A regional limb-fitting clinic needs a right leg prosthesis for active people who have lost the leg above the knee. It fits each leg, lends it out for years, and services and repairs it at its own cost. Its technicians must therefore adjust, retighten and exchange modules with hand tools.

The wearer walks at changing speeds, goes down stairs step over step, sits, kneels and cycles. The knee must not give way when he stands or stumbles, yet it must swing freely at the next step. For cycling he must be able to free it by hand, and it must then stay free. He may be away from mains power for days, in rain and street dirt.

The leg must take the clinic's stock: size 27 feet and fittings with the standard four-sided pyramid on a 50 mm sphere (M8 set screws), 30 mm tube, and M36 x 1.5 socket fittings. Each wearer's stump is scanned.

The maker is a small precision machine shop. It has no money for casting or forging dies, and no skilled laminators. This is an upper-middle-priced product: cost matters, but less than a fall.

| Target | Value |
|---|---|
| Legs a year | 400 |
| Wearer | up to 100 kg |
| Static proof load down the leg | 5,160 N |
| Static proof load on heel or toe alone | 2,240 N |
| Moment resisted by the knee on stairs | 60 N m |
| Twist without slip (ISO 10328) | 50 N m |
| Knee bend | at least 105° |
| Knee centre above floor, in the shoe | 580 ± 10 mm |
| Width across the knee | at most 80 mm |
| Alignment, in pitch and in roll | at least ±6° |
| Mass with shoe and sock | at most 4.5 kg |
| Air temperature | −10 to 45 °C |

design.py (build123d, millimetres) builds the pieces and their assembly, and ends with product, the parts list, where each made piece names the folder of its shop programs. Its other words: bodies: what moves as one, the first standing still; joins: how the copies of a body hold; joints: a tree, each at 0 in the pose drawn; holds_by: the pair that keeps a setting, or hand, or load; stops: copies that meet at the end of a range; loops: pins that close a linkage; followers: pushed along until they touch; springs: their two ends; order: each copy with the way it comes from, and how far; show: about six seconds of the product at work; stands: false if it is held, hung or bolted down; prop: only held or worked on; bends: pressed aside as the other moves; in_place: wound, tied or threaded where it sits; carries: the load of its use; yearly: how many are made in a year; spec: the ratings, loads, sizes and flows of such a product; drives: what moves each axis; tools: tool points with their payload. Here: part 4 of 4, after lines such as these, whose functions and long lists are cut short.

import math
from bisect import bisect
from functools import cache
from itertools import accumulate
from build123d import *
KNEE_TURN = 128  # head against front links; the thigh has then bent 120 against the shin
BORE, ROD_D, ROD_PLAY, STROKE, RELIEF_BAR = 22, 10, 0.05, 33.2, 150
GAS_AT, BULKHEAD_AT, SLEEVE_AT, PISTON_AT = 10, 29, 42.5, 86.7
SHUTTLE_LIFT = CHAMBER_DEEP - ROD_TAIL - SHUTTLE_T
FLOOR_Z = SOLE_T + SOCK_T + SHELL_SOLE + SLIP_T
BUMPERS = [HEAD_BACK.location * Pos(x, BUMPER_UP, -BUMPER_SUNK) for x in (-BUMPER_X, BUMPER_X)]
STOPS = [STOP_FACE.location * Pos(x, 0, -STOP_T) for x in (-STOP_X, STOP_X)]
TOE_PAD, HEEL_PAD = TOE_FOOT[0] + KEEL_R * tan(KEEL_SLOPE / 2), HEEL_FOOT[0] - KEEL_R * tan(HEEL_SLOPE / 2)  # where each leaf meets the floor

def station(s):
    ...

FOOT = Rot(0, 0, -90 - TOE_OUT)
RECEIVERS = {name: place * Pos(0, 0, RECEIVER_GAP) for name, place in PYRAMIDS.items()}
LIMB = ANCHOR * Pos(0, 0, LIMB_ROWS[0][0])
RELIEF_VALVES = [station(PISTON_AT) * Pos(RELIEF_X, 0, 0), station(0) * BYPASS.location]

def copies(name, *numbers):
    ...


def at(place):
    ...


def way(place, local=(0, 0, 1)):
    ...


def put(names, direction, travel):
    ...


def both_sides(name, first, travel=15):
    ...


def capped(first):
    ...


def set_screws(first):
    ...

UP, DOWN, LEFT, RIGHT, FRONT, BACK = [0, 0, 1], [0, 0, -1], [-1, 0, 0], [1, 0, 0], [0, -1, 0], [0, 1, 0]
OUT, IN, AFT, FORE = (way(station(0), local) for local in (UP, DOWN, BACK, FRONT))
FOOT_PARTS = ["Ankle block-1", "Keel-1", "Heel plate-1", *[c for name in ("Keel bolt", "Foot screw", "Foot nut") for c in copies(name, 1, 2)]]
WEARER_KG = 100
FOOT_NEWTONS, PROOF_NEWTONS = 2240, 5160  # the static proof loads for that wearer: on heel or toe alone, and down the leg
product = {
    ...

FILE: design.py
    # The leg is passive: it has no supply, motor, sensor or cable. The damper's 21 ml of oil and 5 ml of nitrogen aren't pieces
    "order": [
        {"group": "gland", "steps": [{"put": ["Gland-1"]}, put("Rod seal-1", IN, 15), put("Rod bush-1", IN, 15), put("Wiper-1", OUT, 10), put("Ring seal-2", IN, 12)]},
        {"group": "rod eye", "steps": [{"put": ["Rod eye-1"]}, put("Eye bush-1", RIGHT, 15), put(copies("Detent spring", 1, 2), AFT, 10), put(copies("Detent ball", 1, 2), AFT, 5),
                                       {"group": "selector", "steps": [{"put": ["Selector-1"]}, put("Small seal-2", FORE, 12), put("Selector lever-1", IN, 10)]}, put("@selector", AFT, 20),
                                       put("Keeper pin-1", RIGHT, 15)]},
        {"group": "plunger", "steps": [
            {"put": ["Piston rod-1"]},
            {"group": "pendulum", "steps": [{"put": ["Pendulum-1"]}, put("Counterweight-1", RIGHT, 10)]}, put("@pendulum", AFT, 20), put("Pendulum pin-1", RIGHT, 12),
            put("Stance valve-1", IN, 12),
            {"group": "piston", "steps": [{"put": ["Piston-1"]}, put("Piston ring-1", IN, 10), *[put(f"Relief {name}-1", OUT, 18) for name in ("ball", "spring", "screw")]]}, put("@piston", IN, 18)]},
        {"group": "sleeve", "steps": [{"put": ["Ported sleeve-1"]}, put("Sleeve seal-1", IN, 12), put("Ring pin-1", FORE, 5), put("@plunger", IN, 110)]},
        {"group": "base", "steps": [
            {"put": ["Damper base-1"]}, *both_sides("Rear bearing", 3, 20), *both_sides("Damper spacer", 1),
            {"group": "float", "steps": [{"put": ["Floating piston-1"]}, put("Float seal-1", OUT, 10)]}, put("@float", OUT, 20)]},
        {"group": "damper", "steps": [
            {"put": ["Damper housing-1"]}, *[put(copies(name, 1, 2, 3), OUT, 50) for name in ("Check ball", "Check spring", "Check ring")],
            *[put(f"Relief {name}-2", way(RELIEF_VALVES[1]), 28) for name in ("ball", "spring", "screw")], put("Base seal-1", IN, 12), put("@base", IN, 15), put(copies("Base pin", 1, 2), RIGHT, 25),
            *[step for name, seal in (("Stance needle-1", "Small seal-1"), ("Swing needle-1", "Small seal-3"))
              for step in ({"group": name[:-2].lower(), "steps": [{"put": [name]}, put(seal, LEFT, 12)]}, put("@" + name[:-2].lower(), RIGHT, 22))],
            put("Needle pin-1", FORE, 28), put("@sleeve", OUT, 45),
            {"group": "adjuster", "steps": [{"put": ["Adjuster ring-1"]}, put("Ring seal-1", IN, 10)]}, put("@adjuster", OUT, 85), put("@gland", OUT, 62),
            {"group": "pushrod", "steps": [{"put": ["Pushrod-1"]}, put("Pushrod seal-1", OUT, 12)]}, put("@pushrod", OUT, 60), put("@rod eye", OUT, 15),
            # Oil is drawn in under vacuum with the rod out, and 0.8 ml more push the float off the bulkhead; then the gas screw is shut under a charging bell.
            put(copies("Filling seal", 1, 2), AFT, 8), put(copies("Filling screw", 1, 2), AFT, 10)]},
        {"group": "head", "steps": [
            {"put": ["Head-1"]}, *[step for name in ("Front bearing", "Front washer", "Ear bush") for step in both_sides(name, 1, 25)],
            put("Dowel-2", UP, 10), put("Knee pyramid-1", UP, 10), put("Pyramid bolt-1", DOWN, 65),
            *[put(copies(name, 1, 2), way(STOPS[0]), 35) for name in ("Stop shoe", "Extension stop")], put(copies("Stop screw", 1, 2), way(STOPS[0], DOWN), 20),
            put(copies("Flexion bumper", 1, 2), way(BUMPERS[0]), 30), put("Knee cap-1", FRONT, 25), put(copies("Knee cap screw", 1, 2), DOWN, 20)]},
        {"group": "knee", "steps": [
            {"put": ["Chassis-1"]}, *[step for name, first in (("Front bearing", 3), ("Front washer", 3), ("Rear bearing", 1), ("Rear washer", 1)) for step in both_sides(name, first, 25)],
            put("Dowel-1", DOWN, 10), put("Pyramid-1", DOWN, 12), put("Shin bolt-1", UP, 140),
            put("@damper", FORE, 60), put("Rear pin-3", RIGHT, 50), *capped(9),
            put("Rear link-1", BACK, 60), put("Rear pin-2", RIGHT, 50), *capped(7),
            put("@head", FRONT, 60), put("Rear pin-1", RIGHT, 55), *capped(5),
            put("Knee shaft-1", RIGHT, 65), put("Shin shaft-1", RIGHT, 55), *both_sides("Front link", 1), *capped(1), *capped(3)]},
        {"put": FOOT_PARTS},
        # these four are stretched and pulled on over the toes
        *[{"put": [name], "in_place": "opened"} for name in ("Foot sock-1", "Foot shell-1", "Sock-1", "Shoe-1")], put("Shoe bit-1", UP, 10),
        put("Ankle adapter-1", UP, 20), *set_screws(1), put("Shin tube-1", UP, 40), put("Pinch bolt-1", way(RECEIVERS["ankle"], (1, 0, 0)), 20),
        put("Tube clamp-1", UP, 40), put("Pinch bolt-2", LEFT, 20), put("@knee", UP, 25), *set_screws(5),
        {"group": "socket", "steps": [
            {"put": ["Socket-1"]}, put(copies("Socket sleeve", *range(1, 7)), DOWN, 60), put("Anchor-1", DOWN, 30), put("Socket plate-1", UP, 260), put(copies("Socket bolt", *range(1, 7)), UP, 300),
            {"group": "socket cap", "steps": [{"put": ["Socket cap-1"]}, put("Insert-1", DOWN, 12), put("Socket seal-1", DOWN, 15)]}, put("@socket cap", UP, 260), put("Plate screw-1", DOWN, 75),
            put("Socket receiver-1", DOWN, 15), put("Anchor screw-1", RIGHT, 25), put("Air valve-1", RIGHT, 10)]},
        put("@socket", UP, 25), *set_screws(9), put("Liner-1", UP, 250),
    ],
    "show": [{"move": {"knee": 20}, "seconds": 0.5}, {"move": {"knee": 0}, "seconds": 0.5}, {"move": {"knee": 75}, "seconds": 0.8}, {"move": {"knee": 0}, "seconds": 0.8},
             {"move": {"knee": KNEE_TURN}, "seconds": 1.8}, {"move": {"knee": 0}, "seconds": 1.6}],
    "stands": False,
    "drives": [],
    "tools": [{"on": "Socket-1", "at": at(LIMB), "payload_kg": WEARER_KG}],
    "carries": [{"on": ["Socket-1"], "newtons": 10 * WEARER_KG}],
    "spec": {
        "grams": 3650,
        "loads": [{"on": "Socket-1", "newtons": PROOF_NEWTONS, "way": DOWN, "at": at(LIMB)}, {"joint": "knee", "newton_metres": 60},  # the static proof load, and the moment on stairs
                  *[{"on": name, "newtons": FOOT_NEWTONS, "way": UP, "at": at(FOOT * Pos(x, 0, FLOOR_Z))} for name, x in (("Keel-1", TOE_PAD), ("Heel plate-1", HEEL_PAD))]],
        # the oil under the piston stands at most the relief valve's pressure over the rod's side; in swing it passes the stance valve to that side
        "flows": [{"of": "hydraulic oil", "bar": RELIEF_BAR, "in": at(station(SLEEVE_AT + 5)), "out": at(station(PISTON_AT + 4) * Pos(8, 0, 0)), "open": {"stance valve": SHUTTLE_LIFT / 2}, "bore": 1}],
    },
}
